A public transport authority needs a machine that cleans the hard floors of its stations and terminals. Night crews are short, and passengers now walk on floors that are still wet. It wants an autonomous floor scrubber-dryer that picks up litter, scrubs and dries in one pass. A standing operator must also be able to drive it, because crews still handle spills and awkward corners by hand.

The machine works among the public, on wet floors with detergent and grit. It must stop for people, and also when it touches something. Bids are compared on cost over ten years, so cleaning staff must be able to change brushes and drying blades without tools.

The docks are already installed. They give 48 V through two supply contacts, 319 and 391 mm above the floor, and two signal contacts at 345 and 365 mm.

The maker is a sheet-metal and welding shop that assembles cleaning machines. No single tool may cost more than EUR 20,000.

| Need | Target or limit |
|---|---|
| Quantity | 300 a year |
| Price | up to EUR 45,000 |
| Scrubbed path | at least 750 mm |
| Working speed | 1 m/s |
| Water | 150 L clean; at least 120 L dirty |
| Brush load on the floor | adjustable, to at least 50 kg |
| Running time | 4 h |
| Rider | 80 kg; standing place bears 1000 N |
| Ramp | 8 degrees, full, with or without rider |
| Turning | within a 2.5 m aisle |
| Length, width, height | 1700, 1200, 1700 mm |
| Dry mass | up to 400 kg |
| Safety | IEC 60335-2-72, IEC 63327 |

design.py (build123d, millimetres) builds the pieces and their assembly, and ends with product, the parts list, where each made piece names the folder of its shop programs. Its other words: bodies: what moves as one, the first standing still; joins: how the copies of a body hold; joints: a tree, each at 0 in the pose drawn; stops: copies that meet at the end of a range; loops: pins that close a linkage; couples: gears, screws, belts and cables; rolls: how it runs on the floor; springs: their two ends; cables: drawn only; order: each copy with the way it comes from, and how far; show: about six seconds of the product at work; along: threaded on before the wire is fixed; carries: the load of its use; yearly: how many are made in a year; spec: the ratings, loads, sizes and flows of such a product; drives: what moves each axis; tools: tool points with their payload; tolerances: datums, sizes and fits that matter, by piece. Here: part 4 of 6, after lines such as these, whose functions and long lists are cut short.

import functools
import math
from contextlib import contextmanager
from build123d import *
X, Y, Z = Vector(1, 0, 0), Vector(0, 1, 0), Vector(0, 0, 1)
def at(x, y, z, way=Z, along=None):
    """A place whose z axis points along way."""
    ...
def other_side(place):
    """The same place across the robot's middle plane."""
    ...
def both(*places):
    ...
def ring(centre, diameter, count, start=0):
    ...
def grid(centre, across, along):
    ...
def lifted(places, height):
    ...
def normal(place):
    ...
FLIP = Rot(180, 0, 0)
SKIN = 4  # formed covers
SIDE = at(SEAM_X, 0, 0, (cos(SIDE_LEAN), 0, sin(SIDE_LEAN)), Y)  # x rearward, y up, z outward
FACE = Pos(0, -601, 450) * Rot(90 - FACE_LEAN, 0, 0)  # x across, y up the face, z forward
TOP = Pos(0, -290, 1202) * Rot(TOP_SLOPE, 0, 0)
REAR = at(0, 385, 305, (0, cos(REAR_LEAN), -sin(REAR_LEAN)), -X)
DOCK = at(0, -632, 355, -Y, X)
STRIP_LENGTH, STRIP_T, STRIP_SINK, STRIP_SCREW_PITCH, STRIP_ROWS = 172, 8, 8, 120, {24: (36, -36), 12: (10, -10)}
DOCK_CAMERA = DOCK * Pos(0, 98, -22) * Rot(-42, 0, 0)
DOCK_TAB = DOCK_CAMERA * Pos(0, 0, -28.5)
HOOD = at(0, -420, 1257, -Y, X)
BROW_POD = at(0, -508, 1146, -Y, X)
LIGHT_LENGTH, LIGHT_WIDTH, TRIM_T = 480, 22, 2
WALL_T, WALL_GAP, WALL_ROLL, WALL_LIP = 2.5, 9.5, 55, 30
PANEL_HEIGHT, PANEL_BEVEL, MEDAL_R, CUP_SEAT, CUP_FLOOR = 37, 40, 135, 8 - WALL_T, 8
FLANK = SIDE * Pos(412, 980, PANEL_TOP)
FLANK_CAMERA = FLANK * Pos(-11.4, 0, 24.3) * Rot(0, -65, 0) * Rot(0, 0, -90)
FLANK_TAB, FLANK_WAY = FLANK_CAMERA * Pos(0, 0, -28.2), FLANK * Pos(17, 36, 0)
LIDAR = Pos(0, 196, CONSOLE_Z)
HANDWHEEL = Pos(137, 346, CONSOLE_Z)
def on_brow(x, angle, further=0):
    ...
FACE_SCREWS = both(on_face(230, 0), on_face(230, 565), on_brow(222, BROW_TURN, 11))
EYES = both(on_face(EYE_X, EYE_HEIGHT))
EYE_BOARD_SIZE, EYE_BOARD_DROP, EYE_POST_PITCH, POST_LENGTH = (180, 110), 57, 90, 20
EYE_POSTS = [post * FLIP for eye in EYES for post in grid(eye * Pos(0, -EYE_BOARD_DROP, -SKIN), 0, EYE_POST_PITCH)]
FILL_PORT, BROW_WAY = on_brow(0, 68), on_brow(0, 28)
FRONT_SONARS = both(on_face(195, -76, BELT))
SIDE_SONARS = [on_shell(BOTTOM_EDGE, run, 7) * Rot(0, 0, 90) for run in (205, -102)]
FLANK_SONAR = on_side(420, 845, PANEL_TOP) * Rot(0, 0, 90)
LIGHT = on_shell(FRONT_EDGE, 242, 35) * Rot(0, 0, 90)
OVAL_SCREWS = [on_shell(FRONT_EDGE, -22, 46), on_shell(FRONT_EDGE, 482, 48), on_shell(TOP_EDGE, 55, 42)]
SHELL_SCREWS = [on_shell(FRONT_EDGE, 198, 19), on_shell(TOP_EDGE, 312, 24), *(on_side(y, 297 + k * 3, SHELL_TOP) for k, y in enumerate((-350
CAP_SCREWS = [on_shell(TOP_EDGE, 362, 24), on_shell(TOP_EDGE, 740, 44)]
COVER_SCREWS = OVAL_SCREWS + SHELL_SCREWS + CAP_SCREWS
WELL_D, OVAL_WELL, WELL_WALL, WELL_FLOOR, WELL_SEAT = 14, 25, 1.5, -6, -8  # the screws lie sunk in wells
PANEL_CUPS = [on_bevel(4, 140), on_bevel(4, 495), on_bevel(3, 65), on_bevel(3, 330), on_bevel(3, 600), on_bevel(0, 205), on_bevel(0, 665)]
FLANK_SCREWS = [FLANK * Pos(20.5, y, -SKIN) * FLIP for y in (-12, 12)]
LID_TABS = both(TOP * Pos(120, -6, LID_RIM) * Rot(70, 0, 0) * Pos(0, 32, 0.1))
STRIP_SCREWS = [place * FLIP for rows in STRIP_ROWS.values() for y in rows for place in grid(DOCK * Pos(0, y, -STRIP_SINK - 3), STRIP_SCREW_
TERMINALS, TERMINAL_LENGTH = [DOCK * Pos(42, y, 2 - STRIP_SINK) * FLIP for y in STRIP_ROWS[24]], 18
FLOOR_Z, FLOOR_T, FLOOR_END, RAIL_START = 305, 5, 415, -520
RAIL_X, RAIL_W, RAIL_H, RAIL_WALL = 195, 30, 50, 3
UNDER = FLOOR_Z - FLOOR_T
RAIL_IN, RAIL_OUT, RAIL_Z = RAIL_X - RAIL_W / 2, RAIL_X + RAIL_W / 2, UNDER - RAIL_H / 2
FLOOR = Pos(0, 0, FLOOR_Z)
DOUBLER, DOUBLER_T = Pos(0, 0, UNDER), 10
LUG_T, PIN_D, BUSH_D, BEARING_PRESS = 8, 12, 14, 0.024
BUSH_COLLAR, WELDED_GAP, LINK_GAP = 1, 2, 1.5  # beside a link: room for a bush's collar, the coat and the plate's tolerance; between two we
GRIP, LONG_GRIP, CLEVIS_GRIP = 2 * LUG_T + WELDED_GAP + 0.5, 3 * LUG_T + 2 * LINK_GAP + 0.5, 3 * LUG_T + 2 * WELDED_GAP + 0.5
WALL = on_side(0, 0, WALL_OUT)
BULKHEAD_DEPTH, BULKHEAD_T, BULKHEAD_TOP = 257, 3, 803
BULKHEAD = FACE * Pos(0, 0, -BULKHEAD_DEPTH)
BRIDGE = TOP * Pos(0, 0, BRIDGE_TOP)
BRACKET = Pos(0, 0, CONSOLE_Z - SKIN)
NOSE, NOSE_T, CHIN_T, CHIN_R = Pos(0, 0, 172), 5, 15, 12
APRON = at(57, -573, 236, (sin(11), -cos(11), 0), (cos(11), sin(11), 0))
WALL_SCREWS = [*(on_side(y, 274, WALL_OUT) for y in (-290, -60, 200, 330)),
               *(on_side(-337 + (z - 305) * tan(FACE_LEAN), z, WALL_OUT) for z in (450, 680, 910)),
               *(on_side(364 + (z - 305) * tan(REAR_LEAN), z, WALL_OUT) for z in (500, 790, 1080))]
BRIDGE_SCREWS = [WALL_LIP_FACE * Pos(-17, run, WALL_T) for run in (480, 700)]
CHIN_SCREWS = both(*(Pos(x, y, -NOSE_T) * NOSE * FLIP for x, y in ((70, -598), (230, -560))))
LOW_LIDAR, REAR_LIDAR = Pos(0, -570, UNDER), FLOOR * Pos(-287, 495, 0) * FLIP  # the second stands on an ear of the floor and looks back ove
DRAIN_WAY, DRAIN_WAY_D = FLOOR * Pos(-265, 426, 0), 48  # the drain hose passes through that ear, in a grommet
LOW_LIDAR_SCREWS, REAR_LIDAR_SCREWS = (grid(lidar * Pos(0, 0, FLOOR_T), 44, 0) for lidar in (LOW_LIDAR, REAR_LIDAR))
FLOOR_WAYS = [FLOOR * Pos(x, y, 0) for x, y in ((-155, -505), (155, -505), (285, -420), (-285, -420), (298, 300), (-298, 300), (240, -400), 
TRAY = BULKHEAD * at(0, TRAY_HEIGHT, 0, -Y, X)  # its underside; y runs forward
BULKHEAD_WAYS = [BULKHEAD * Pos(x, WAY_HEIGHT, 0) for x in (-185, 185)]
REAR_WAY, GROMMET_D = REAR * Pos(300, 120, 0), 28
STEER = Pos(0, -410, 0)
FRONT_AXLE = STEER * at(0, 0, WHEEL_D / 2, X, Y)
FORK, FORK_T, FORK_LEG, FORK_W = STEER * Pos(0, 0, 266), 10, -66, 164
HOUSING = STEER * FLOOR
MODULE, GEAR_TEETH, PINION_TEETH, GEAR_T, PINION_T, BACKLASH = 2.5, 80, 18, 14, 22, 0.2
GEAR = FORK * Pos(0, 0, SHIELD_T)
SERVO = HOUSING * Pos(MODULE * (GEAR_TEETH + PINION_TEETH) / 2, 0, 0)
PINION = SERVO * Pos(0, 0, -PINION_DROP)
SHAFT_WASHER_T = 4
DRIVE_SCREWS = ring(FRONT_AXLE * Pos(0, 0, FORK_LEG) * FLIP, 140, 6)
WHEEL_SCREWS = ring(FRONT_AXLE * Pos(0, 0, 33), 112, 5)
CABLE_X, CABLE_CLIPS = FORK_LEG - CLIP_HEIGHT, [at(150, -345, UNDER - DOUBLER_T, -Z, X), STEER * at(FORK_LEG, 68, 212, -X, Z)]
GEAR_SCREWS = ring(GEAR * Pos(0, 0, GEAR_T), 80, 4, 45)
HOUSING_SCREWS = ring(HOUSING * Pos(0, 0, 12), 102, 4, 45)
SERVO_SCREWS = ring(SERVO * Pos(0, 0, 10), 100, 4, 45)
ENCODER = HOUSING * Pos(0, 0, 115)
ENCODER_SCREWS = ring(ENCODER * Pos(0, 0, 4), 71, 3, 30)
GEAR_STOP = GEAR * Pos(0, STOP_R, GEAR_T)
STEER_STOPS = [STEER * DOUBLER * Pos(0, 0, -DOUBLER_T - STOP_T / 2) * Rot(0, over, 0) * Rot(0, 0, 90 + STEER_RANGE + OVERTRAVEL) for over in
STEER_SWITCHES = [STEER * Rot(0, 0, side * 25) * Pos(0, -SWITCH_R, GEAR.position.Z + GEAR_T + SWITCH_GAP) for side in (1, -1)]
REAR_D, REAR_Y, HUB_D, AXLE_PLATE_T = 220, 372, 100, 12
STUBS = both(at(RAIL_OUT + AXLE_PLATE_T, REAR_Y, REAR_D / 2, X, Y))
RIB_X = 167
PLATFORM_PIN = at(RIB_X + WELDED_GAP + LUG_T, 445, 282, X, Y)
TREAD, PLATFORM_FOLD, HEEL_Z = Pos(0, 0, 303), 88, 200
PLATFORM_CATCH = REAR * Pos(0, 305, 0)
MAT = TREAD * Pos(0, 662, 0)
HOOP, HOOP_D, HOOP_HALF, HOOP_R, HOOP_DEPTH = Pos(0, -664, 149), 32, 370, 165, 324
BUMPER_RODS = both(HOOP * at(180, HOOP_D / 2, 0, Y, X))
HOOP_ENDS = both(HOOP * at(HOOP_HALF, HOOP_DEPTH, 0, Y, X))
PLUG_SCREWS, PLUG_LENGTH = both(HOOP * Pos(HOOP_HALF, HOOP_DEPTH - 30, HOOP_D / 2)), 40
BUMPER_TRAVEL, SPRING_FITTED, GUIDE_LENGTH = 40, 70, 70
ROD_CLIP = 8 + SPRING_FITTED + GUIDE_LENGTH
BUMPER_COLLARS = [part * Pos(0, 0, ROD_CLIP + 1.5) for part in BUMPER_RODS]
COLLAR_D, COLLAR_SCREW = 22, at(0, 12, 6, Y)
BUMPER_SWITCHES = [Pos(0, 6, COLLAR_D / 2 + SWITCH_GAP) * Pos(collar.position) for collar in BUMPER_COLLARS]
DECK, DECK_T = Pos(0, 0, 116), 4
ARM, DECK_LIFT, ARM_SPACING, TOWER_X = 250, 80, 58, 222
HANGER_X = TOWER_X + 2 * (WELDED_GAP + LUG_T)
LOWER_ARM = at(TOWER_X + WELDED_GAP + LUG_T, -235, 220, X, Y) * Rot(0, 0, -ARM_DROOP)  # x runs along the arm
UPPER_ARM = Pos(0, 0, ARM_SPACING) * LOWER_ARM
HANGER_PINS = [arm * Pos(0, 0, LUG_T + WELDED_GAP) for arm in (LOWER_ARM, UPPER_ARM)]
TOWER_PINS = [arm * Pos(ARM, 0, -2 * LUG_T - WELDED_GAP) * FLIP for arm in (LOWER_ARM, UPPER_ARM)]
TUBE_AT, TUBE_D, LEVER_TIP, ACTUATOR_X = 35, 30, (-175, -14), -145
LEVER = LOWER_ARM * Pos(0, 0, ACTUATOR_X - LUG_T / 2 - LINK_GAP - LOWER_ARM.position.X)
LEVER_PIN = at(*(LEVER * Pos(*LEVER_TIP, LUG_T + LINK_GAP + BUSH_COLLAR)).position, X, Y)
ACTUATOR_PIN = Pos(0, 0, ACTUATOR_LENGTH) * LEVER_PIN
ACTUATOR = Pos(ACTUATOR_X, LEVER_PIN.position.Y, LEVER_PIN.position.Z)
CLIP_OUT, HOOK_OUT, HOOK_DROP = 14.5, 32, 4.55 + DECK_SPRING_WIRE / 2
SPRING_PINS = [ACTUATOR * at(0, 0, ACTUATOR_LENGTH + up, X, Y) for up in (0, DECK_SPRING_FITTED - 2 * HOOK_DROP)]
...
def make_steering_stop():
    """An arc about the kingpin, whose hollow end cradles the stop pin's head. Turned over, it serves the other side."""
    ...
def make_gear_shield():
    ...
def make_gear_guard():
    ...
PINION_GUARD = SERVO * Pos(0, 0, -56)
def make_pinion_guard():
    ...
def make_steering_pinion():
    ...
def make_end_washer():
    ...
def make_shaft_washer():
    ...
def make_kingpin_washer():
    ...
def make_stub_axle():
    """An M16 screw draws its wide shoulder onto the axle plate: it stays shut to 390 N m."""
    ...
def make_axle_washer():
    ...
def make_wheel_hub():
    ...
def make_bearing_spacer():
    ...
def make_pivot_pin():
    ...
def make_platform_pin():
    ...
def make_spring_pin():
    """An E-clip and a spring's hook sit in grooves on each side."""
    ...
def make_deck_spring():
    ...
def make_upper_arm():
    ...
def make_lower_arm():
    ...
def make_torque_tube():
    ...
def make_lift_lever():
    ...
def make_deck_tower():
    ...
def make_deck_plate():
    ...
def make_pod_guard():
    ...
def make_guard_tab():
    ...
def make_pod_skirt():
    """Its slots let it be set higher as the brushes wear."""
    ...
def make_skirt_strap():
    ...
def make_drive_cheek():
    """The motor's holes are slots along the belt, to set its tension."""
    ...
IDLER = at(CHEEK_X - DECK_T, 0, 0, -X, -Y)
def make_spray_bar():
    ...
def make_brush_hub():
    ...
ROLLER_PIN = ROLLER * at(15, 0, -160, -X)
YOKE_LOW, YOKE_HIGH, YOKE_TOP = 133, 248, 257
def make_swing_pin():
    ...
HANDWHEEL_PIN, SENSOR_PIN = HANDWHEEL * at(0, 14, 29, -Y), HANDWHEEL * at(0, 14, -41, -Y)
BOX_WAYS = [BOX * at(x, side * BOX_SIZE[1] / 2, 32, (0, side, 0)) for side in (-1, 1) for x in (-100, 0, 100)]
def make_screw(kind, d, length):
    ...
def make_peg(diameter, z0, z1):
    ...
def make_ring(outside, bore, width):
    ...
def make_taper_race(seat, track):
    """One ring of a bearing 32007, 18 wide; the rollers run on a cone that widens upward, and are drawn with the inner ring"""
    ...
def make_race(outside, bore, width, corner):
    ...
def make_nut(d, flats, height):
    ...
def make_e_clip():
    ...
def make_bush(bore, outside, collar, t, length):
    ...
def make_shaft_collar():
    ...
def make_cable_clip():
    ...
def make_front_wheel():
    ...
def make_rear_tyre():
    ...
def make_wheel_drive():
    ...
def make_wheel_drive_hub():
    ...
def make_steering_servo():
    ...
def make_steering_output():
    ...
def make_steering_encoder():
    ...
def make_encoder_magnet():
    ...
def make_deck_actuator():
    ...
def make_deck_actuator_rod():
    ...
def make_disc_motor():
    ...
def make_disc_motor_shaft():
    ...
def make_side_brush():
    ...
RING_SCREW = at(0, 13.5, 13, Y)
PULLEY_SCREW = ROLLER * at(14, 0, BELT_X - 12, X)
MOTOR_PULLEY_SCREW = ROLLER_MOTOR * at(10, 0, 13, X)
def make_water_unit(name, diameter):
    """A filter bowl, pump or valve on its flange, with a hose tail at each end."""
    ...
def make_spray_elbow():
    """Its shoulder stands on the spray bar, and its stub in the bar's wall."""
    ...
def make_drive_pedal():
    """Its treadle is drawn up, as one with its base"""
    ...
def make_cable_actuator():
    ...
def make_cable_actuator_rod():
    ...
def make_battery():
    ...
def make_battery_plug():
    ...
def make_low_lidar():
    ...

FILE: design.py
def make_sounder():
    with BuildPart() as sounder:
        turned((0, -30), (11, -30), (11, 0), (15, 0), (15, 10), (13, 12), (0, 12))
        holes(ring(Pos(0, 0, 12), 14, 6), 3, depth=2)
    return sounder.part


SENSOR_SCREW = HANDWHEEL * at(0, -COLUMN_D / 2 - 6, -29, -Y)


def make_angle_sensor():
    with BuildPart() as sensor:
        turned((0, -58), (23, -58), (23, -24), (COLUMN_D / 2 + 0.03, -24), (COLUMN_D / 2 + 0.03, -34), (15, -34), (15, -52.2), (0, -52.2))
        holes([SENSOR_SCREW], 5, HANDWHEEL, 8)
    return sensor.part


def make_angle_sensor_rotor():
    """Its slot takes the pin in the column's shaft."""
    with BuildPart() as rotor:
        prism(disc(29.6, 12.1), 0, 14)
        block(-2.05, 2.05, -15, 15, 8.5, 15, mode=CUT)
    return rotor.part


def hinge_leaf(leaf, screws, *knuckles):
    """One half of a torque hinge, about its axis."""
    seat = HINGE.inverse() * leaf * Pos(HINGE_X[1], 0, 0)
    toward = Plane(seat).to_local_coords(Vector())
    with BuildPart() as half:
        width = abs((screws[2].position - screws[3].position).X) + 14
        prism(rectangle(width, 16, 2), 0.08, 4, seat)
        for z0, z1 in knuckles:
            rod(10, z0, z1)
            prism(outline(*(tuple((seat * Pos(0, y, z)).position)[:2] for y, z in ((0, 1), (0, 4), (toward.Y, toward.Z + 1), (toward.Y, toward.Z - 1.5)))), z0, z1)
        holes(screws[2:], 4, HINGE, 10)
        if len(knuckles) > 1:
            rod(4, -knuckles[1][1], knuckles[1][1])
        else:
            rod(4, *knuckles[0], mode=CUT)
    return half.part


def make_hinge_fixed():
    return hinge_leaf(HINGE_LEAVES[0], HINGE_SCREWS[0], (-17, -5.1), (5.1, 17))


def make_hinge_moving():
    return hinge_leaf(HINGE_LEAVES[1], HINGE_SCREWS[1], (-5, 5))


def make_pad(width, height, t):
    with BuildPart() as pad:
        prism(rectangle(width, height, 2), 0, t)
    return pad.part


def make_tube_plug(bore, outside, length=10):
    with BuildPart() as plug:
        turned((0, -length), (bore / 2, -length), (bore / 2, 0), (outside / 2, 0), (outside / 2 - 1, 3), (0, 4))
    return plug.part


def make_hoop_plug():
    with BuildPart() as plug:
        add(make_tube_plug(HOOP_D - 3.92, HOOP_D, PLUG_LENGTH))
        holes(PLUG_SCREWS[:1], 3.3, HOOP_ENDS[0], HOOP_D)
    return plug.part


def make_platform_catch():
    with BuildPart() as catch:
        turned((0, -6), (2.5, -6), (2.5, 0), (12, 0), (12, 17.4), (0, 17.4))
    return catch.part


def make_hopper_knob():
    with BuildPart() as knob:
        turned((2.5, 0), (6, 0), (6, 12), (12.5, 17, 2), (12.5, 23, 3), (0, 25), (0, 10), (2.5, 10))
    return knob.part


def make_drain_cap():
    with BuildPart() as cap:
        turned((0, 38), (12.6, 38), (12.6, 14), (16, 14), (16, 41), (0, 41))
    return cap.part


# ---------------------------------------------------------------- where each copy lies, in the order of assembly
places, bodies, joins, order = {}, {"frame": []}, [], []
open_steps = [order]
SIDES = ("left", "right")
OUTWARD = lambda place: X if place.position.X > 0 else -X
BACKWARD = lambda place: -normal(place)


def step(names, way, travel):
    rounded = lambda vector: [round(v, 5) for v in vector]
    open_steps[-1].append({"put": names, "path": [*map(rounded, way)]} if travel is None else {"put": names, "from": rounded(way), "travel": travel})


def copy(piece, place, body="frame"):
    places.setdefault(piece, []).append(place)
    bodies.setdefault(body, []).append(name := f"{piece}-{len(places[piece])}")
    return name


def put(piece, where, way=normal, travel=60, body="frame", **held):
    """Puts copies of a piece in; held names the join, and the copy (or one for each) that it is joined to."""
    where = where if isinstance(where, list) else [where]
    names, by_way = [copy(piece, place, body) for place in where], {}
    for name, place in zip(names, where):
        by_way.setdefault(tuple(round(v, 5) for v in (way(place) if callable(way) else way)), []).append(name)
    for direction, together in by_way.items():
        step(together, direction, travel)
    for how, others in held.items():
        joins.extend([name, other, how] for name, other in zip(names, others if isinstance(others, list) else [others] * len(names)))
    return names if len(names) > 1 else names[0]


def put_unit(way, travel, *parts):
    """Puts in the parts of one bought unit, each as (piece, place, body)."""
    step(names := [copy(*part) for part in parts], way, travel)
    return names


def screws(size, where, body="frame", travel=None):
    """Those in steering, wheels, hubs and pulleys go in with thread locker, which is no piece and no join"""
    return put(size, where, travel=travel or float(size.rpartition("x")[2]) + 4, body=body)


def from_the_front():
    """The last step comes in over the dock's bracket, and then down."""
    last = open_steps[-1][-1]
    last["path"] = [[0, 0, last.pop("travel")], [0, -400, 0]]
    del last["from"]


def join(how, first, *others):
    joins.extend([first, other, how] for other in others)


@contextmanager
def group(name, way, travel=None):
    """What is built aside, and then brought in as one."""
    open_steps[-1].append({"group": name, "steps": (steps := [])})
    open_steps.append(steps)
    yield
    open_steps.pop()
    step(["@" + name], way, travel)


def bush(pin, link_name, body, depth=LUG_T + WELDED_GAP, piece="Pivot bush"):
    """A flanged bush in a link, its collar toward the pin's head."""
    put(piece, pin * Pos(0, 0, -depth), normal, 14, body, press=link_name)


def pins(where, body, piece="Pivot pin", grip=GRIP, travel=32):
    for pin in where:
        name = put(piece, pin, normal, travel, body)
        put("E-clip", pin * Pos(0, 0, -grip - 1.35), lambda place: Plane(place).x_dir, 16, body, snap=name)


def panel_switch(piece, place, panel):
    put(piece, place)
    put("Panel nut", place * Pos(0, 0, -panel) * FLIP, travel=30)


def clinch(size, where, depth, sheet, body="frame"):
    put(f"Clinch nut M{size}", [screw * Pos(0, 0, -depth) * FLIP for screw in where], travel=12, body=body, press=sheet)


def cable_clip(place, body):
    put("Cable clip", place, travel=20, body=body)
    screws("Button screw M6x10", place * Pos(0, 0, 1.5), body)

def unit(name, body="frame"):
    put(name, UNITS[name][0], normal, 110, body)
    screws("Button screw M5x10" if UNITS[name][4] == "box" else "Button screw M5x8", unit_screws(name), body)


# The frame: MIG welded in a jig, the stainless swing pin with 309L wire, then powder coated.
floor = put("Floor", FLOOR, Z)
rails = put("Rail", both(at(RAIL_X, RAIL_START, RAIL_Z, Y, X)), -Z, weld=floor)
members = put("Cross member", MEMBERS, -Z, weld=floor)
doubler = put("Doubler", DOUBLER, -Z, weld=floor)
for rail in rails:
    join("weld", rail, *members, doubler)
steer_stops = put("Steering stop", STEER_STOPS, -Z, weld=doubler)  # jigged from the housing's bore; fillets of 4 on both flanks and the tail, none at the seat
put("Gear guard", STEER * DOUBLER * Pos(0, 0, -DOUBLER_T), -Z, weld=doubler)
put("Pinion guard", PINION_GUARD * FLIP, -Z, weld=doubler)
put("Swing pin", SWING, -Z, weld=members[1])
put("Arm hanger", uprights(HANGER_X), -Z, weld=floor)
put("Axle plate", uprights(STUBS[0].position.X, AXLE_PLATE_T), -Z, 240, weld=rails)
put("Platform lug", uprights(PLATFORM_PIN.position.X) + uprights(RIB_X - LUG_T - WELDED_GAP), Y, weld=members[1])
put("Platform stop", uprights(RIB_X), -Z, weld=members[1])
aprons = put("Apron", [APRON, other_side(APRON) * Rot(0, 0, 180)], -Z, weld=floor)
nose = put("Nose plate", NOSE, -Z)
join("weld", nose, *aprons)
put("Bumper guide", [part * Pos(0, 0, 8 + SPRING_FITTED + GUIDE_LENGTH / 2) * Rot(90, 0, 0) * Pos(0, 0, 18) for part in BUMPER_RODS], -Z, weld=nose)
bulkhead = put("Bulkhead", BULKHEAD, Z, weld=floor)
put("Drip tray", TRAY, normal(FACE), weld=bulkhead)
put("Actuator lug", [Pos(ACTUATOR_X, 0, 0) * lug for lug in uprights(1.5 * LUG_T + LINK_GAP)], -Y, weld=bulkhead)
put("Face bracket", [FACE_TABS[k] * Rot(0, 0, -90 if k < 3 else 90) for k in (0, 1, 3, 4)], normal(FACE), weld=bulkhead)
put("Brow stay", BROW_STAY, -Y, weld=bulkhead)
put("Brow stay left", other_side(BROW_STAY), -Y, weld=bulkhead)
put("Camera bracket", CAMERA_TAB, normal(FACE), weld=bulkhead)
put("Dock bracket", DOCK_TAB, Z, weld=floor)
put("Battery box", Pos(0, 0, BAY_TOP), Z, weld=floor)
put("Grommet", FLOOR_WAYS, Z, 20, press=floor)
put("Grommet", BULKHEAD_WAYS, normal, 20, press=bulkhead)
put("Hose grommet", DRAIN_WAY, Z, 20, press=floor)

# Steering and traction.
with group("steering head", [Z * 170, Y * -400]):
    housing = put("Steering housing", HOUSING, Z)
    races = [put_unit(normal(seat), 60, ("Kingpin bearing cup", seat, "frame"), ("Kingpin bearing cone", seat, "fork")) for seat in (HOUSING * Pos(0, 0, 14) * FLIP, HOUSING * Pos(0, 0, 70.5))]
    join("press", housing, *(cup for cup, _ in races))
    put("Kingpin seal", HOUSING * Pos(0, 0, -12), -Z, 20, press=housing)
screws("Cap screw M8x25", HOUSING_SCREWS, travel=160)
put("Proximity switch", STEER_SWITCHES, Z, 40)
put("Lock nut", lifted(STEER_SWITCHES, UNDER - STEER_SWITCHES[0].position.Z), Z, 40)
with group("fork", -Z, 160):
    fork = put("Fork", FORK, Z, body="fork")
    put("Kingpin", FORK, Z, body="fork", weld=fork)
    put("Gear shield", FORK, Z, 140, "fork")
    with group("steering gear", Z, 140):
        steering_gear = put("Steering gear", GEAR, Z, body="fork")
        gear_stop = put("Stop pin", GEAR_STOP, Z, 20, "fork", press=steering_gear)
    screws("Button screw M8x25", GEAR_SCREWS, "fork")
    put_unit(X, 200, ("Wheel drive", FRONT_AXLE, "fork"), ("Wheel drive hub", FRONT_AXLE, "front wheel"))
    screws("Cap screw M8x20", DRIVE_SCREWS, "fork")
    put("Front wheel", FRONT_AXLE, X, 140, "front wheel")
    screws("Cap screw M8x20", WHEEL_SCREWS, "front wheel")
    cable_clip(CABLE_CLIPS[1], "fork")
cable_clip(CABLE_CLIPS[0], "frame")
put("Kingpin shim", HOUSING * Pos(0, 0, 88.5), Z, 80, "fork")  # chosen for the bearings' preload
from_the_front()
put("Kingpin washer", HOUSING * Pos(0, 0, 89), Z, 80, "fork")
from_the_front()
kingpin_screw = screws("Cap screw M10x25", HOUSING * Pos(0, 0, 94), "fork", 70)
put_unit(Z, 70, ("Steering encoder", ENCODER, "frame"), ("Encoder magnet", ENCODER, "fork"))
from_the_front()
join("glue", "Encoder magnet-1", kingpin_screw)
screws("Cap screw M4x12", ENCODER_SCREWS, travel=70)
from_the_front()
PINION_TURN = Rot(0, 0, 180 + 180 / PINION_TEETH)
with group("steering servo", Z, 60):
    put_unit(Z, 60, ("Steering servo", SERVO, "frame"), ("Steering output", SERVO * PINION_TURN, "pinion"))
    put("Steering pinion", PINION * PINION_TURN, -Z, 40, "pinion")
    put("Shaft washer", PINION * FLIP, body="pinion")
    screws("Cap screw M6x16", PINION * FLIP * Pos(0, 0, SHAFT_WASHER_T), "pinion")
screws("Cap screw M6x25", SERVO_SCREWS)

# Rear wheels and bumper.
for stub, wheel in zip(STUBS, ("left wheel", "right wheel")):
    axle = put("Stub axle", stub, travel=30)
    put("Axle washer", stub * Pos(0, 0, -AXLE_PLATE_T) * FLIP, travel=20)
    screws("Cap screw M16x25", stub * Pos(0, 0, -AXLE_PLATE_T - LUG_T) * FLIP)
    with group(wheel, normal(stub), 90):
        hub = put("Wheel hub", stub, body=wheel)
        put("Rear tyre", stub, BACKWARD, 90, wheel, press=hub)
        inner = put_unit(-normal(stub), 30, ("Wheel bearing outer", stub * Pos(0, 0, 11), wheel), ("Wheel bearing inner", stub * Pos(0, 0, 11), "frame"))
        put("Bearing spacer", stub * Pos(0, 0, 26), travel=70)
        outer = put_unit(normal(stub), 30, ("Wheel bearing outer", stub * Pos(0, 0, 66), wheel), ("Wheel bearing inner", stub * Pos(0, 0, 66), "frame"))
        join("press", hub, inner[0], outer[0])
    put("End washer", stub * Pos(0, 0, 81))
    screws("Cap screw M10x20", stub * Pos(0, 0, 85))
put("Low laser", LOW_LIDAR, -Y, 100)
screws("Button screw M4x12", LOW_LIDAR_SCREWS)
put("Chin", NOSE, -Y)
screws("Tapping screw 4.2x16", CHIN_SCREWS)
put("Proximity switch", BUMPER_SWITCHES, Z, 18)
put("Lock nut", lifted(BUMPER_SWITCHES, NOSE.position.Z - BUMPER_SWITCHES[0].position.Z), Z, 33)
with group("bumper", -Y, 120):
    hoop = put("Bumper hoop", HOOP, Z, body="bumper")
    rods = put("Bumper rod", BUMPER_RODS, body="bumper", weld=hoop)
    sleeves = put("Bumper sleeve", BUMPER_RODS, travel=180, body="bumper", weld=hoop)
    put("Hoop plug", HOOP_ENDS, travel=50, body="bumper", press=hoop)
    screws("Tapping screw 4.2x16", PLUG_SCREWS, "bumper")
    springs = put("Bumper spring", lifted(BUMPER_RODS, 8), travel=170, body="bumper")
bumper_clips = put("E-clip", [part * Pos(0, 0, ROD_CLIP + 0.05) * Rot(0, 0, 90) for part in BUMPER_RODS], -Z, 16, "bumper", snap=rods)
put("Shaft collar", BUMPER_COLLARS, travel=24, body="bumper")
put("Set screw M5x6", [collar * COLLAR_SCREW for collar in BUMPER_COLLARS], travel=12, body="bumper")

# Under the floor: the squeegee's actuator; on it: the battery.
put_unit(-Z, 60, ("Cable actuator", CABLE_ACTUATOR, "frame"), ("Cable actuator rod", CABLE_ACTUATOR, "cable rod"))
screws("Button screw M5x8", unit_screws("Cable actuator"))
battery = put("Battery", BATTERY, Y, 260)
screws("Button screw M8x16", BATTERY_SCREWS)
put("Battery plug", BATTERY_PLUG, press=battery)

# The deck's lift.
other_arm = lambda arm: Pos(LUG_T - 2 * arm.position.X, 0, 0) * arm
with group("lift frame", -Z, 120):
    tube = put("Torque tube", LOWER_ARM * Pos(TUBE_AT, 0, LUG_T - 2 * LOWER_ARM.position.X), Z, body="lift frame")
    put("Lift lever", LEVER, -X, 100, "lift frame", weld=tube)
    arms = put("Lower arm", [LOWER_ARM, other_arm(LOWER_ARM)], OUTWARD, body="lift frame", weld=tube)
    for pin, arm in zip(both(HANGER_PINS[0]) + both(TOWER_PINS[0]), arms * 2):
        bush(pin, arm, "lift frame")
pins(both(HANGER_PINS[0]), "frame")
for side, place, ends in zip(SIDES, (UPPER_ARM, other_arm(UPPER_ARM)), zip(both(HANGER_PINS[1]), both(TOWER_PINS[1]))):
    with group(f"{side} upper arm", [Y * 60, OUTWARD(place) * 20, Z * -400]):
        arm = put("Upper arm", place, Z, body=f"{side} upper arm")
        for pin in ends:
            bush(pin, arm, f"{side} upper arm")
pins(both(HANGER_PINS[1]), "frame")
with group("deck actuator", Z.rotate(Axis.X, 12), 120):
    put_unit(Z, 60, ("Deck actuator", ACTUATOR, "deck actuator"), ("Deck actuator rod", ACTUATOR, "deck rod"))
    bush(ACTUATOR_PIN, "Deck actuator-1", "deck actuator", BUSH_COLLAR)
    bush(LEVER_PIN, "Deck actuator rod-1", "deck rod", BUSH_COLLAR)
order[-1]["turn"] = {"at": list(LEVER_PIN.position), "axis": [1, 0, 0], "angle": 12}
for pin, body in zip(SPRING_PINS, ("float pin", "frame")):
    name = put("Spring pin", pin, -X, 56, body)
    put("E-clip", [pin * Pos(0, 0, z) for z in (-CLIP_OUT - 1.15, CLIP_OUT + 0.05)], Y, 16, body, snap=name)
deck_springs = put("Deck spring", DECK_SPRINGS, lambda place: X if place.position.X > ACTUATOR_X else -X, 24)
pins([LEVER_PIN], "lift frame", travel=GRIP + 5.5)
order[-2] = {"put": order[-2]["put"], "path": [[GRIP + 5.5, 0, 0], [0, 0, -45], [-400, 0, 0]]}  # in under the rail, and up beside the gear's guard
for name in ("Water filter", "Water pump"):
    unit(name)

# The deck: stainless, TIG welded.
DISC_BODIES = ("left disc", "right disc", "centre disc")
PODS = [POD, other_side(POD) * Rot(0, 0, 180)]
with group("deck", -Z, 200):
    deck = put("Deck plate", DECK, Z, body="deck")
    put("Deck tower", uprights(TOWER_X), Z, body="deck", weld=deck)
    put("Clinch stud", lifted(both(POD * GUARD_STUD), -DECK_T), -Z, 50, "deck", press=deck)
    cheek = put("Drive cheek", upright(DECK_T - CHEEK_X), -X, body="deck", weld=deck)
    cradle = put("Hopper cradle", CRADLE * FLIP, -Z, body="deck", weld=deck)
    join("weld", cradle, cheek)
    bar = put("Spray bar", SPRAY_BAR, -Z, body="deck", weld=deck)
    put("Spray elbow", SPRAY_ELBOW, Z, body="deck", weld=bar)
    put("Hopper ramp", upright(0), -Y, 20, "deck", clamp=cradle)
    hopper_magnets = put("Hopper magnet", HOPPER_MAGNETS, -X, 10, "deck", glue=cheek)
    put("Spray bar plug", both(SPRAY_BAR * Pos(0, 0, SPRAY_HALF)), travel=16, body="deck", press=bar)
    unit("Water valve", "deck")
    for pod, side in zip(PODS, SIDES):
        with group(side + " guard", OUTWARD(pod), 140):
            guard = put("Pod guard", pod, body="deck")
            put("Guard tab", pod * DECK, body="deck", weld=guard)
            put("Pod skirt", pod, -Z, 80, "deck")
            put("Skirt strap", pod, -Z, 60, "deck")
            screws("Button screw M5x10", [pod * POD.inverse() * screw for screw in SKIRT_SCREWS], "deck")
        put("Star nut", pod * GUARD_STUD * Pos(0, 0, TAB_T), travel=40, body="deck")
    for motor, body in zip(DISCS, DISC_BODIES):
        put_unit(Z, 70, ("Disc motor", motor, "deck"), ("Disc motor shaft", motor, body))
    screws("Button screw M6x12", DISC_SCREWS, "deck")
    for motor, body, brush in zip(DISCS, DISC_BODIES, ("Side brush", "Side brush", "Centre brush")):
        hub = put("Brush hub", motor, -Z, 40, body)
        put("Shaft washer", motor * Pos(0, 0, HUB_LOW) * FLIP, body=body)
        screws("Cap screw M6x16", motor * Pos(0, 0, HUB_LOW - SHAFT_WASHER_T) * FLIP, body)
        with group(body + " brush", -Z, 90):
            name = put(brush, motor, Z, body=body)
            magnets = put("Brush magnet", [motor * magnet for magnet in BRUSH_MAGNETS], body=body, press=name)  # the brush's maker moulds them in
        join("magnet", hub, *magnets)
    put_unit(X, 60, ("Roller motor", ROLLER_MOTOR, "deck"), ("Roller motor shaft", ROLLER_MOTOR, "roller motor"))
    screws("Button screw M4x12", ROLLER_MOTOR_SCREWS, "deck")
    put_unit(-X, 30, ("Flange bearing", ROLLER_BEARINGS[1], "deck"), ("Flange bearing ring", ROLLER_BEARINGS[1], "roller"))
    screws("Button screw M6x12", ROLLER_BEARING_SCREWS[2:], "deck")
    with group("roller", X, 450):
        shaft = put("Roller shaft", ROLLER, Z, body="roller")
        put("Roller pin", ROLLER_PIN, BACKWARD, 40, "roller", press=shaft)
        put("Roller brush", ROLLER, X, 380, "roller")
    put("Idler cover", IDLER, X, body="deck")
    screws("Thumb screw M5x10", IDLER_SCREWS, "deck")
    put_unit(X, 30, ("Flange bearing", ROLLER_BEARINGS[0], "deck"), ("Flange bearing ring", ROLLER_BEARINGS[0], "roller"))
    screws("Button screw M6x12", ROLLER_BEARING_SCREWS[:2], "deck")
    put("Set screw M5x6", ROLLER_BEARINGS[1] * RING_SCREW, travel=12, body="roller")  # the idler's bearing slides off with its cover
    for skid, body in zip(SKIDS, ("left skid", "right skid")):
        put("Skid wheel", skid, body=body)
        put("Wheel screw", skid, travel=24, body="deck")
        put("Nut M6", skid * Pos(0, 0, -DECK_T) * FLIP, travel=12, body="deck")
    put("Roller pulley", ROLLER, -X, 40, "roller")
    put("Set screw M5x6", PULLEY_SCREW * Pos(0, 0, -0.5), travel=12, body="roller")
    put("Motor pulley", ROLLER_MOTOR, travel=30, body="roller motor")
    put("Set screw M5x6", MOTOR_PULLEY_SCREW, travel=12, body="roller motor")
    open_steps[-1].append({"put": [copy("Belt", upright(BELT_X), "deck")], "in_place": "wound"})  # a closed belt, slipped over the pulleys with the motor slackened
    put("Belt guard", BELT_GUARD, body="deck")
    screws("Button screw M5x8", GUARD_SCREWS, "deck", 60)
    with group("hopper", X, 360):
        hopper = put("Hopper", HOPPER * FLIP, body="hopper")
        put("Hopper knob", HOPPER_KNOB, travel=20, body="hopper")
        screws("Button screw M5x8", HOPPER_KNOB * Pos(0, 0, -HOPPER_T) * FLIP, "hopper")
pins(TOWER_PINS, "deck", travel=110)
pins([*map(other_side, TOWER_PINS)], "deck", travel=340)

# The squeegee.
with group("yoke", -Z, 140):
    hub = put("Yoke hub", SWING, Z, body="yoke")
    fin = put("Yoke fin", upright(4), Y, body="yoke", weld=hub)
    put("Yoke stop", SWING * Pos(0, 0, YOKE_TOP), Z, body="yoke", weld=fin)
    put("Swing bush", [SWING * Pos(0, 0, YOKE_HIGH), SWING * Pos(0, 0, YOKE_LOW) * FLIP], travel=30, body="yoke", press=hub)
put("End washer", SWING * Pos(0, 0, YOKE_LOW - 1.7) * FLIP)
screws("Cap screw M10x20", SWING * Pos(0, 0, YOKE_LOW - 5.7) * FLIP)
LINK_BODIES = ("left link", "right link")
for k, body in enumerate(LINK_BODIES):
    place = YOKE_PINS[0] * Pos(0, 0, -2 * k * (LUG_T + LINK_GAP))
    with group(body, -X if k else X, 30):
        name = put("Squeegee link", place, Z, body=body)
        for end in (0, LINK):
            bush(place * Pos(end, 0, 0) * (HERE if k else Pos(0, 0, -LUG_T) * FLIP), name, body, 0)
pins(YOKE_PINS[:1], "yoke", "Long pivot pin", LONG_GRIP, 36)
with group("carrier", Y, 130):
    fin = put("Carrier fin", upright(4), Z, body="carrier")
    hub = put("Roll hub", ROLL_ENDS[0], -Z, body="carrier", weld=fin)
    put("Pivot bush", ROLL_ENDS[0], Y, 14, "carrier", press=hub)
    put("Pivot bush", ROLL_ENDS[1], -Y, 10, "carrier", press=hub)
    with group("carrier plate", -Z, 60):
        plate = put("Carrier plate", Pos(0, 0, BEAM.position.Z), Z, body="squeegee")
        roll_lugs = put("Roll lug", [at(0, ROLL_PIN.position.Y - y, ROLL_PIN.position.Z, -Y, X) for y in (LUG_T, ROLL_GRIP - 0.5)], Z, body="squeegee", weld=plate)
    pins([ROLL_PIN], "squeegee", "Roll pin", ROLL_GRIP, 66)
    put("E-clip", ROLL_PIN * Pos(0, 0, 0.05) * Rot(0, 0, -90), Z, 16, "squeegee", snap="Roll pin-1")
pins(CARRIER_PINS[:1], "carrier", "Long pivot pin", LONG_GRIP, 36)
BALL_BODIES = ("yoke", "carrier")
for ball, body in zip(PITCH_BALLS, BALL_BODIES):
    put("Ball spacer", ball * Pos(0, 0, -BALL_W / 2 - BALL_SPACER), travel=20, body=body)
put_unit(X, 30, ("Pitch link", PITCH_BALLS[0], "pitch link"), *(("Pitch ball", ball, body) for ball, body in zip(PITCH_BALLS, BALL_BODIES)))
for ball, body in zip(PITCH_BALLS, BALL_BODIES):
    screws("Cap screw M8x25", ball * Pos(0, 0, BALL_W / 2), body)
with group("squeegee", Y, 260):
    beam = put("Squeegee beam", BEAM, Z, body="squeegee")
    put("Clinch stud", lifted(MOUNT_STUDS, -BEAM_T), -Z, 50, "squeegee", press=beam)
    put("Front rib", BEAM, -Z, body="squeegee", weld=beam)
    put("Rear rib", BEAM, -Z, body="squeegee", weld=beam)
    put("Beam end", [BEAM * Rot(0, 0, 90 + side * (BEAM_ARC - 0.2)) * Rot(90, 0, 0) for side in (1, -1)], -Z, body="squeegee", weld=beam)
    put("Suction stub", SUCTION_STUB, Z, body="squeegee", weld=beam)
    put("Support arm", SUPPORT_ARMS, Z, body="squeegee", weld=beam)
    for piece, way in (("Front blade", -Y), ("Front band", -Y), ("Rear blade", Y), ("Rear band", Y)):
        put(piece, BEAM, way, body="squeegee")
    screws("Thumb screw M5x10", FRONT_BAND_SCREWS + REAR_BAND_SCREWS, "squeegee")
    for castor, roller, side in zip(CASTORS, END_ROLLERS, SIDES):
        put_unit(-Z, 60, ("Castor stem", castor, "squeegee"), ("Castor fork", castor, f"{side} castor"), ("Castor wheel", castor * CASTOR_AXLE, f"{side} support wheel"))
        put("End roller", roller, body=f"{side} end roller")
    put("Lock knob", [arm * Pos(0, ARM_REACH, ARM_T) for arm in SUPPORT_ARMS], body="squeegee")
    put("Wheel screw", END_ROLLERS, travel=30, body="squeegee")
    put("Nut M6", [place * FLIP for place in lifted(END_ROLLERS, -BEAM_T)], travel=12, body="squeegee")
put("Star nut", lifted(MOUNT_STUDS, 5), travel=40, body="squeegee")

# Electrics on the bulkhead.
with group("control box", normal(FACE), 40):
    box = put("Control box", BOX * FLIP, normal(FACE))
    put("Board standoff", lifted(BOARD_SCREWS, -11.6), BACKWARD, 20, press=box)
    put("Control board", BOARD, travel=100)
    screws("Cap screw M3x6", BOARD_SCREWS)
    put("Grommet", BOX_WAYS, travel=20, press=box)
put("Lid post", BOX_POSTS, travel=100)
for name in (name for name, facts in UNITS.items() if facts[4] in ("box", "bulkhead")):
    unit(name)
put("Box lid", BOX * Pos(0, 0, BOX_SIZE[2]), travel=20)
screws("Button screw M5x8", lifted(BOX_POSTS, BOX_SIZE[2]))
for tab in (CAMERA_TAB, DOCK_TAB):
    put("Depth camera", tab * Pos(0, 0, 25))
    screws("Cap screw M3x8", grid(tab * Pos(0, 0, -3) * FLIP, 45, 0))

# Tanks; spigots and bosses are spin welded, pipe and posts hot-gas welded.
UP_THE_BULKHEAD = Plane(FACE).y_dir
with group("clean tank", [Y * 3, UP_THE_BULKHEAD * 305, Y * 42, UP_THE_BULKHEAD * 650]):
    clean = put("Clean tank", HERE, Z)
    outlet = put("Outlet spigot", CLEAN_PORTS[1], weld=clean)
    drain = put("Tank spigot", CLEAN_PORTS[2], weld=clean)
    put("Fill boss", CLEAN_PORTS[0], travel=30, weld=clean)
    put("Tank insert", CLEAN_INSERTS, travel=30, weld=clean)
    put("Overflow pipe", OVERFLOW, -Z, OVERFLOW_HEIGHT + 10, weld=clean)
put("Hose tail", FILL_TAIL)
put("Level switch", LEVEL_SWITCHES[:2], travel=70)
put("Stop cock", CLEAN_PORTS[1], travel=30, press=outlet)
put("Drain cap", CLEAN_PORTS[2], travel=30, press=drain)  # and a hose clip
join("rests", clean, floor)

with group("recovery tank", UP_THE_BULKHEAD, 500):
    recovery = put("Recovery tank", HERE, Z)
    put("Drain spigot", DRAIN_PORT, weld=recovery)
    pipe = put("Inlet pipe", INLET_PORT, travel=INLET_LENGTH + 10, weld=recovery)
    put("Tank post", TANK_POSTS, travel=POST_HEIGHT + 10, weld=recovery)
    put("Tank tie", TANK_TIES, travel=TIE_LENGTH + 40, weld=recovery)
    intake = put("Intake pipe", INTAKE, Y, 320, weld=recovery)
    step([copy("Fan pot", POT)], [Y * 30, Z * 100], None)
    join("weld", "Fan pot-1", recovery, intake)
    put("Tank insert", RECOVERY_INSERTS + FAN_INSERTS + COVER_INSERTS, travel=30, weld=recovery)
    step([copy("Debris basket", INLET_PORT * Pos(0, 0, -2 - INLET_LENGTH))], [normal(REAR) * -16, X * -12, Z * 320], None)
    join("press", "Debris basket-1", pipe)
    step([copy("Float cage", INTAKE * Pos(0, 0, INTAKE_LENGTH - 14))], [Y * -16, Z * 220], None)
    join("press", "Float cage-1", intake)
    with group("tank cover", normal(NECK), 30):
        cover = put("Tank cover", NECK)
        put("Lid gasket", NECK, BACKWARD, glue=cover)
    screws("Thumb screw M8x16", lifted(COVER_INSERTS, COLLAR + COVER_T))
    put("Fan post", lifted(FAN_INSERTS, COLLAR), travel=20)
    with group("fan", Z, 30):
        fan = put("Fan", FAN)
        put("Fan gasket", FAN * Pos(0, 0, COLLAR - GASKET_T), -Z, glue=fan)
    screws("Button screw M8x16", lifted(FAN_INSERTS, POT_HEIGHT + COLLAR + 4))
put("Level switch", LEVEL_SWITCHES[2], travel=70)
screws("Button screw M8x20", lifted(CLEAN_INSERTS + RECOVERY_INSERTS, COLLAR + BULKHEAD_T))
put("Lid rest", BULKHEAD * Pos(0, BULKHEAD_TOP, 0), UP_THE_BULKHEAD, 20, press=bulkhead)

# Walls and platform.
with group("rear wall", Y, 120):
    rear = put("Rear wall", REAR)
    clinch(6, both(*WALL_SCREWS[7:]), 2 * WALL_T, rear)
    for name in ("Drain valve", "Charge socket", "Silencer"):
        unit(name)
    panel_switch("Stop button", STOP_BUTTONS[1], WALL_T)
    panel_switch("Sounder", SOUNDER, WALL_T)
    put("Grommet", REAR_WAY, travel=20, press=rear)
    put("Platform catch", PLATFORM_CATCH, travel=20)
    put("Grab handle", HANDLE, travel=20)
    screws("Button screw M8x16", HANDLE_SCREWS)
    put("Hose clip", HOSE_CLIP, travel=20)
    screws("Button screw M5x8", HOSE_CLIP * Pos(0, 0, 1.5))
    put("Tank buffer", TANK_BUFFERS, travel=20, glue=rear)
with group("platform", Y, 80):
    tread = put("Tread", TREAD, Z, body="platform")
    ribs = put("Platform rib", uprights(RIB_X), -Z, body="platform", weld=tread)
    for pin, rib in zip(both(PLATFORM_PIN), ribs):
        bush(pin, rib, "platform", piece="Bronze bush")
    put("Rider mat", MAT, body="platform", glue=tread)
    unit("Drive pedal", "platform")
pins(both(PLATFORM_PIN), "frame", "Platform pin", CLEVIS_GRIP, 36)
put("Low laser", REAR_LIDAR, Y, 100)
screws("Button screw M4x12", REAR_LIDAR_SCREWS)
HANDS = (("", lambda place: place), (" left", other_side))
for hand, side in HANDS:
    with group("wall" + hand, normal(side(SIDE)), 130):
        wall = put("Side wall" + hand, side(WALL))
        put("Panel standoff", lifted([*map(side, COVER_SCREWS)], WELL_SEAT - 8), BACKWARD, 20, press=wall)
        clinch(6, map(side, BRIDGE_SCREWS), 2 * WALL_T, wall)
        put("Panel standoff", lifted([*map(side, PANEL_CUPS)], -WALL_T), BACKWARD, 20, press=wall)
        put("LED strip", side(LIGHT) * Pos(0, 0, -SKIN - WALL_GAP), travel=20, glue=wall)
        put("Corner trim", side(WALL) * (Pos(0, 0, TRIM_T) * Rot(0, 180, 0) if hand else HERE), normal(side(SIDE)), 20, glue=wall)
        if hand:
            put("Band trim", side(WALL) * Pos(0, 0, TRIM_T) * Rot(0, 180, 0), normal(side(SIDE)), 20, glue=wall)
screws("Button screw M6x8", both(*WALL_SCREWS[:7]))
screws("Button screw M6x10", both(*WALL_SCREWS[7:]))

# The console, with the lid hinged to it.
with group("console", normal(TOP), 160):
    bridge = put("Bridge", BRIDGE)
    bracket = put("Console bracket", BRACKET, weld=bridge)
    put("Grommet", LIDAR * Pos(0, 0, -SKIN - 3) * FLIP, travel=140, press=bracket)
    with group("console cover", normal(TOP), 160):
        put("Console", TOP)
        put("Touch screen", SCREEN, travel=20)
        screws("Button screw M4x12", SCREEN_SCREWS)
        panel_switch("Stop button", STOP_BUTTONS[0], SKIN)
        for piece, place in (("Reset button", RESET_BUTTON), ("Direction switch", DIRECTION_SWITCH), ("Key switch", KEY_SWITCH)):
            panel_switch(piece, place, SKIN)
        with group("lid", -Y, 60):
            lid = put("Lid", TOP, body="lid")
            put("Lid tab", LID_TABS, travel=20, body="lid", glue=lid)
            for x in HINGE_X:
                put_unit(Y, 30, ("Hinge fixed", LID_AXIS * Pos(0, 0, x), "frame"), ("Hinge moving", LID_AXIS * Pos(0, 0, x), "lid"))
            screws("Button screw M4x8", HINGE_SCREWS[1], "lid")
        screws("Button screw M4x8", HINGE_SCREWS[0])
    with group("top laser", Z, 30):
        put("Laser pedestal", LIDAR)
        put_unit(Z, 30, *((piece, LIDAR * Pos(0, 0, PEDESTAL_HEIGHT), "frame") for piece in ("Top laser", "Top laser cap")))
        screws("Cap screw M5x16", LIDAR_SCREWS)
    screws("Cap screw M6x20", PEDESTAL_SCREWS)
    with group("column", Z, 70):
        column = put("Column", HANDWHEEL)
        lower = put_unit(-Z, 20, ("Column bearing outer", HANDWHEEL * Pos(0, 0, -34), "frame"), ("Column bearing inner", HANDWHEEL * Pos(0, 0, -34), "handwheel"))
        shaft = put("Column shaft", HANDWHEEL, travel=80, body="handwheel", press=lower[1])
        upper = put_unit(Z, 40, ("Column bearing outer", HANDWHEEL * Pos(0, 0, 10), "frame"), ("Column bearing inner", HANDWHEEL * Pos(0, 0, 10), "handwheel"))
        join("press", column, lower[0], upper[0])
        join("press", shaft, upper[1])
        put("Handwheel pin", SENSOR_PIN, BACKWARD, 34, "handwheel", press=shaft)
    screws("Button screw M5x20", COLUMN_SCREWS)
    put("Nut M5", [screw * Pos(0, 0, -12) * FLIP for screw in COLUMN_SCREWS], travel=140)
    put_unit(-Z, 140, ("Angle sensor", HANDWHEEL, "frame"), ("Angle sensor rotor", HANDWHEEL * Pos(0, 0, -52), "handwheel"))
    put("Set screw M5x6", SENSOR_SCREW, travel=12)
    wheel = put("Handwheel", HANDWHEEL, travel=40, body="handwheel")
    put("Handwheel pin", HANDWHEEL_PIN, BACKWARD, 34, "handwheel", press=shaft)
    put("Spinner", SPINNER, body="spinner")
    put("Spinner screw", SPINNER, body="handwheel")
screws("Button screw M6x10", both(*BRIDGE_SCREWS))

# The face.
with group("face", normal(FACE * Rot(-15, 0, 0)), 200):
    face = put("Face panel", FACE)
    put("Eye", EYES, travel=20, glue=face)
    put("Dark round well", FACE_SCREWS, travel=20, glue=face)
    put("Board post", EYE_POSTS, travel=20, glue=face)
    put("Eye board", [eye * Pos(0, -EYE_BOARD_DROP, -SKIN - POST_LENGTH - 1.6) for eye in EYES], BACKWARD, 30)
    screws("Tapping screw 2.9x9.5", lifted(EYE_POSTS, POST_LENGTH + 1.6))
    sonars = put("Sonar", FRONT_SONARS, BACKWARD, 20, glue=face)
    put("Dark sonar bezel", FRONT_SONARS, travel=20, glue=sonars)
    spigot_in_face = put("Fill spigot", FILL_PORT * Pos(0, 0, -5.15) * FLIP, glue=face)
    put("Fill coupling", FILL_PORT, travel=24, glue=spigot_in_face)
    hood = put("Hood", HOOD, normal(on_brow(0, 62)), 60, glue=face)
    put("Hood mouth", HOOD, glue=hood)
    put("Hood foot", HOOD, Z, 120, glue=face)
    pod = put("Brow pod", BROW_POD, normal(BROW_WAY), 20, glue=face)
    put("Brow camera", BROW_POD, travel=30, glue=pod)
    with group("dock", -Y, 60):
        housing = put("Dock housing", DOCK, glue=face)
        put("Camera pane", DOCK_CAMERA * Pos(0, -1, 0), travel=10, glue=housing)
        put("Strip carrier", DOCK)
        for k, (y, terminal) in enumerate(zip(STRIP_ROWS[24], TERMINALS), 1):
            with group(f"power strip {k}", -Y, 60):
                name = put("Power strip", DOCK * Pos(0, y, 2 - STRIP_SINK))
                put("Terminal post", terminal, travel=20, solder=name)
        put("Signal strip", [DOCK * Pos(0, y, 2 - STRIP_SINK) for y in STRIP_ROWS[12]])
        screws("Button screw M4x8", STRIP_SCREWS)
        put("Cable lug", lifted(TERMINALS, TERMINAL_LENGTH), travel=20)
        screws("Cap screw M6x10", lifted(TERMINALS, TERMINAL_LENGTH + 2))
screws("Face screw M5x10", lifted(FACE_SCREWS, WELL_FLOOR), travel=20)

# Shells and panels.
for hand, side in HANDS:
    with group("shell" + hand, [normal(side(SIDE)) * 40, Z * 10, normal(side(SIDE)) * 90]):
        shell = put("Side shell" + hand, side(SIDE))
        put("Light bar", side(LIGHT), travel=20, glue=shell)
        put("Oval well", [*map(side, OVAL_SCREWS)], travel=20, glue=shell)
        put("Round well", [*map(side, SHELL_SCREWS)], travel=20, glue=shell)
        sonars = put("Sonar", [*map(side, SIDE_SONARS)], BACKWARD, 20, glue=shell)
        put("Sonar bezel", [*map(side, SIDE_SONARS)], travel=20, glue=sonars)
    with group("cap" + hand, normal(side(SIDE)), 120):
        cap = put("Rear cap" + hand, side(SIDE))
        put("Round well", [*map(side, CAP_SCREWS)], travel=20, glue=cap)
    screws("Button screw M5x10", lifted([*map(side, COVER_SCREWS)], WELL_FLOOR), travel=20)
    with group("panel" + hand, normal(side(SIDE)), 40):
        panel = put("Side panel" + hand, side(SIDE))
        put("Screw cup", [side(cup) * Rot(0, 0, 180 * bool(hand)) for cup in PANEL_CUPS], BACKWARD, 40, glue=panel)
        sonar = put("Sonar", side(FLANK_SONAR), BACKWARD, 20, glue=panel)
        put("Flank bezel", side(FLANK_SONAR), travel=20, glue=sonar)
        with group("flank camera" + hand, normal(side(SIDE)), 30):
            put("Flank bracket", side(FLANK_TAB))
            put("Depth camera", side(FLANK_TAB) * Pos(0, 0, 25))
            screws("Cap screw M3x6", grid(side(FLANK_TAB) * Pos(0, 0, -BOX_T) * FLIP, 45, 0))
        screws("Tapping screw 2.9x9.5", [*map(side, FLANK_SCREWS)])
        pod = put("Flank pod", side(FLANK) * Rot(0, 0, 180 * bool(hand)), glue=panel)
        put("Camera pane", side(FLANK_CAMERA), travel=10, glue=pod)
    screws("Button screw M5x10", lifted([*map(side, PANEL_CUPS)], CUP_FLOOR), travel=40)


def copies(piece, shape):
    return [place * shape for place in places[piece]]


if __name__ == "__main__":
    assembly = Compound(children=[
        *copies("Floor", make_floor()),  # Floor
        *copies("Rail", make_rail()),  # Rail
        *copies("Cross member", make_cross_member()),  # Cross member
        *copies("Doubler", make_doubler()),  # Doubler
        *copies("Steering stop", make_steering_stop()),  # Steering stop
        *copies("Gear guard", make_gear_guard()),  # Gear guard
        *copies("Pinion guard", make_pinion_guard()),  # Pinion guard
        *copies("Swing pin", make_swing_pin()),  # Swing pin
        *copies("Arm hanger", make_arm_hanger()),  # Arm hanger
        *copies("Axle plate", make_axle_plate()),  # Axle plate
        *copies("Platform lug", make_platform_lug()),  # Platform lug
        *copies("Platform stop", make_platform_stop()),  # Platform stop
        *copies("Apron", make_apron()),  # Apron
        *copies("Nose plate", make_nose_plate()),  # Nose plate
        *copies("Bumper guide", make_bumper_guide()),  # Bumper guide
        *copies("Bulkhead", make_bulkhead()),  # Bulkhead
        *copies("Drip tray", make_drip_tray()),  # Drip tray
        *copies("Actuator lug", make_actuator_lug()),  # Actuator lug
        *copies("Face bracket", make_face_bracket()),  # Face bracket
        *copies("Brow stay", make_brow_stay()),  # Brow stay
        *copies("Brow stay left", make_brow_stay_left()),  # Brow stay left
        *copies("Camera bracket", make_camera_bracket()),  # Camera bracket
        *copies("Dock bracket", make_dock_bracket()),  # Dock bracket
        *copies("Battery box", make_battery_box()),  # Battery box
        *copies("Grommet", make_bush(22, GROMMET_D, 34, 2, 5)),  # Grommet
        *copies("Hose grommet", make_bush(45, DRAIN_WAY_D, 54, 2, 5)),  # Hose grommet
        *copies("Steering housing", make_steering_housing()),  # Steering housing
        *copies("Kingpin bearing cup", make_taper_race(62, 23.5)),  # Kingpin bearing cup
        *copies("Kingpin bearing cone", make_taper_race(35, 23.47)),  # Kingpin bearing cone
        *copies("Kingpin seal", make_ring(62, 45, 7)),  # Kingpin seal
        *copies("Cap screw M8x25", make_screw("Cap", 8, 25)),  # Cap screw M8x25
        *copies("Proximity switch", make_peg(12, 0, 40)),  # Proximity switch
        *copies("Lock nut", make_nut(12, 18, 6)),  # Lock nut
        *copies("Fork", make_fork()),  # Fork
        *copies("Kingpin", make_kingpin()),  # Kingpin
        *copies("Gear shield", make_gear_shield()),  # Gear shield
        *copies("Steering gear", make_steering_gear()),  # Steering gear
        *copies("Stop pin", make_stop_pin()),  # Stop pin
        *copies("Button screw M8x25", make_screw("Button", 8, 25)),  # Button screw M8x25
        *copies("Wheel drive", make_wheel_drive()),  # Wheel drive
        *copies("Wheel drive hub", make_wheel_drive_hub()),  # Wheel drive hub
        *copies("Cap screw M8x20", make_screw("Cap", 8, 20)),  # Cap screw M8x20
        *copies("Front wheel", make_front_wheel()),  # Front wheel
        *copies("Cable clip", make_cable_clip()),  # Cable clip
        *copies("Kingpin shim", make_ring(45, 35.1, 0.5)),  # Kingpin shim
        *copies("Kingpin washer", make_kingpin_washer()),  # Kingpin washer
        *copies("Cap screw M10x25", make_screw("Cap", 10, 25)),  # Cap screw M10x25
        *copies("Steering encoder", make_steering_encoder()),  # Steering encoder
        *copies("Encoder magnet", make_encoder_magnet()),  # Encoder magnet
        *copies("Cap screw M4x12", make_screw("Cap", 4, 12)),  # Cap screw M4x12
        *copies("Steering servo", make_steering_servo()),  # Steering servo
        *copies("Steering output", make_steering_output()),  # Steering output
        *copies("Steering pinion", make_steering_pinion()),  # Steering pinion
        *copies("Shaft washer", make_shaft_washer()),  # Shaft washer
        *copies("End washer", make_end_washer()),  # End washer

        *copies("Cap screw M6x16", make_screw("Cap", 6, 16)),  # Cap screw M6x16
        *copies("Cap screw M6x25", make_screw("Cap", 6, 25)),  # Cap screw M6x25
        *copies("Stub axle", make_stub_axle()),  # Stub axle
        *copies("Axle washer", make_axle_washer()),  # Axle washer
        *copies("Cap screw M16x25", make_screw("Cap", 16, 25)),  # Cap screw M16x25
        *copies("Cap screw M10x20", make_screw("Cap", 10, 20)),  # Cap screw M10x20
        *copies("Wheel hub", make_wheel_hub()),  # Wheel hub
        *copies("Rear tyre", make_rear_tyre()),  # Rear tyre
        *copies("Wheel bearing outer", make_race(52, 33.8, 15, 0.3)),  # Wheel bearing outer
        *copies("Wheel bearing inner", make_race(33.6, 25, 15, 0.3)),  # Wheel bearing inner
        *copies("Bearing spacer", make_bearing_spacer()),  # Bearing spacer
        *copies("Low laser", make_low_lidar()),  # Low laser
        *copies("Button screw M4x12", make_screw("Button", 4, 12)),  # Button screw M4x12
        *copies("Chin", make_chin()),  # Chin
        *copies("Tapping screw 4.2x16", make_screw("Tapping", 4.2, 16)),  # Tapping screw 4.2x16
        *copies("Bumper hoop", make_bumper_hoop()),  # Bumper hoop
        *copies("Bumper rod", make_bumper_rod()),  # Bumper rod
        *copies("Bumper sleeve", make_bumper_sleeve()),  # Bumper sleeve
        *copies("Hoop plug", make_hoop_plug()),  # Hoop plug
        *copies("Bumper spring", make_bumper_spring()),  # Bumper spring
        *copies("E-clip", make_e_clip()),  # E-clip
        *copies("Shaft collar", make_shaft_collar()),  # Shaft collar
        *copies("Tread", make_tread()),  # Tread
        *copies("Platform rib", make_platform_rib()),  # Platform rib
        *copies("Pivot bush", make_bush(PIN_D + 0.04, BUSH_D + 0.05, 20, BUSH_COLLAR, LUG_T)),  # Pivot bush
        *copies("Rider mat", make_pad(380, 170, 6)),  # Rider mat
        *copies("Drive pedal", make_drive_pedal()),  # Drive pedal
        *copies("Pivot pin", make_pivot_pin()),  # Pivot pin
        *copies("Platform pin", make_platform_pin()),  # Platform pin
        *copies("Bronze bush", make_bush(PIN_D + 0.04, BUSH_D + 0.05, 20, BUSH_COLLAR, LUG_T)),  # Bronze bush
        *copies("Cable actuator", make_cable_actuator()),  # Cable actuator
        *copies("Cable actuator rod", make_cable_actuator_rod()),  # Cable actuator rod
        *copies("Button screw M5x8", make_screw("Button", 5, 8)),  # Button screw M5x8
        *copies("Battery", make_battery()),  # Battery
        *copies("Battery plug", make_battery_plug()),  # Battery plug
        *copies("Button screw M8x16", make_screw("Button", 8, 16)),  # Button screw M8x16
        *copies("Torque tube", make_torque_tube()),  # Torque tube
        *copies("Lift lever", make_lift_lever()),  # Lift lever
        *copies("Lower arm", make_lower_arm()),  # Lower arm
        *copies("Upper arm", make_upper_arm()),  # Upper arm
        *copies("Deck actuator", make_deck_actuator()),  # Deck actuator
        *copies("Deck actuator rod", make_deck_actuator_rod()),  # Deck actuator rod
        *copies("Spring pin", make_spring_pin()),  # Spring pin
        *copies("Deck spring", make_deck_spring()),  # Deck spring
        *copies("Water filter", make_water_unit("Water filter", 50)),  # Water filter
        *copies("Water pump", make_water_unit("Water pump", 52)),  # Water pump
        *copies("Water valve", make_water_unit("Water valve", 30)),  # Water valve
        *copies("Deck plate", make_deck_plate()),  # Deck plate
        *copies("Deck tower", make_deck_tower()),  # Deck tower
        *copies("Pod guard", make_pod_guard()),  # Pod guard
        *copies("Guard tab", make_guard_tab()),  # Guard tab
        *copies("Drive cheek", make_drive_cheek()),  # Drive cheek
        *copies("Spray bar", make_spray_bar()),  # Spray bar
        *copies("Spray bar plug", make_tube_plug(9.1, 12)),  # Spray bar plug
        *copies("Spray elbow", make_spray_elbow()),  # Spray elbow
        *copies("Pod skirt", make_pod_skirt()),  # Pod skirt
        *copies("Skirt strap", make_skirt_strap()),  # Skirt strap
        *copies("Button screw M5x10", make_screw("Button", 5, 10)),  # Button screw M5x10
        *copies("Disc motor", make_disc_motor()),  # Disc motor
        *copies("Disc motor shaft", make_disc_motor_shaft()),  # Disc motor shaft
        *copies("Button screw M6x12", make_screw("Button", 6, 12)),  # Button screw M6x12
        *copies("Brush hub", make_brush_hub()),  # Brush hub
        *copies("Side brush", make_side_brush()),  # Side brush
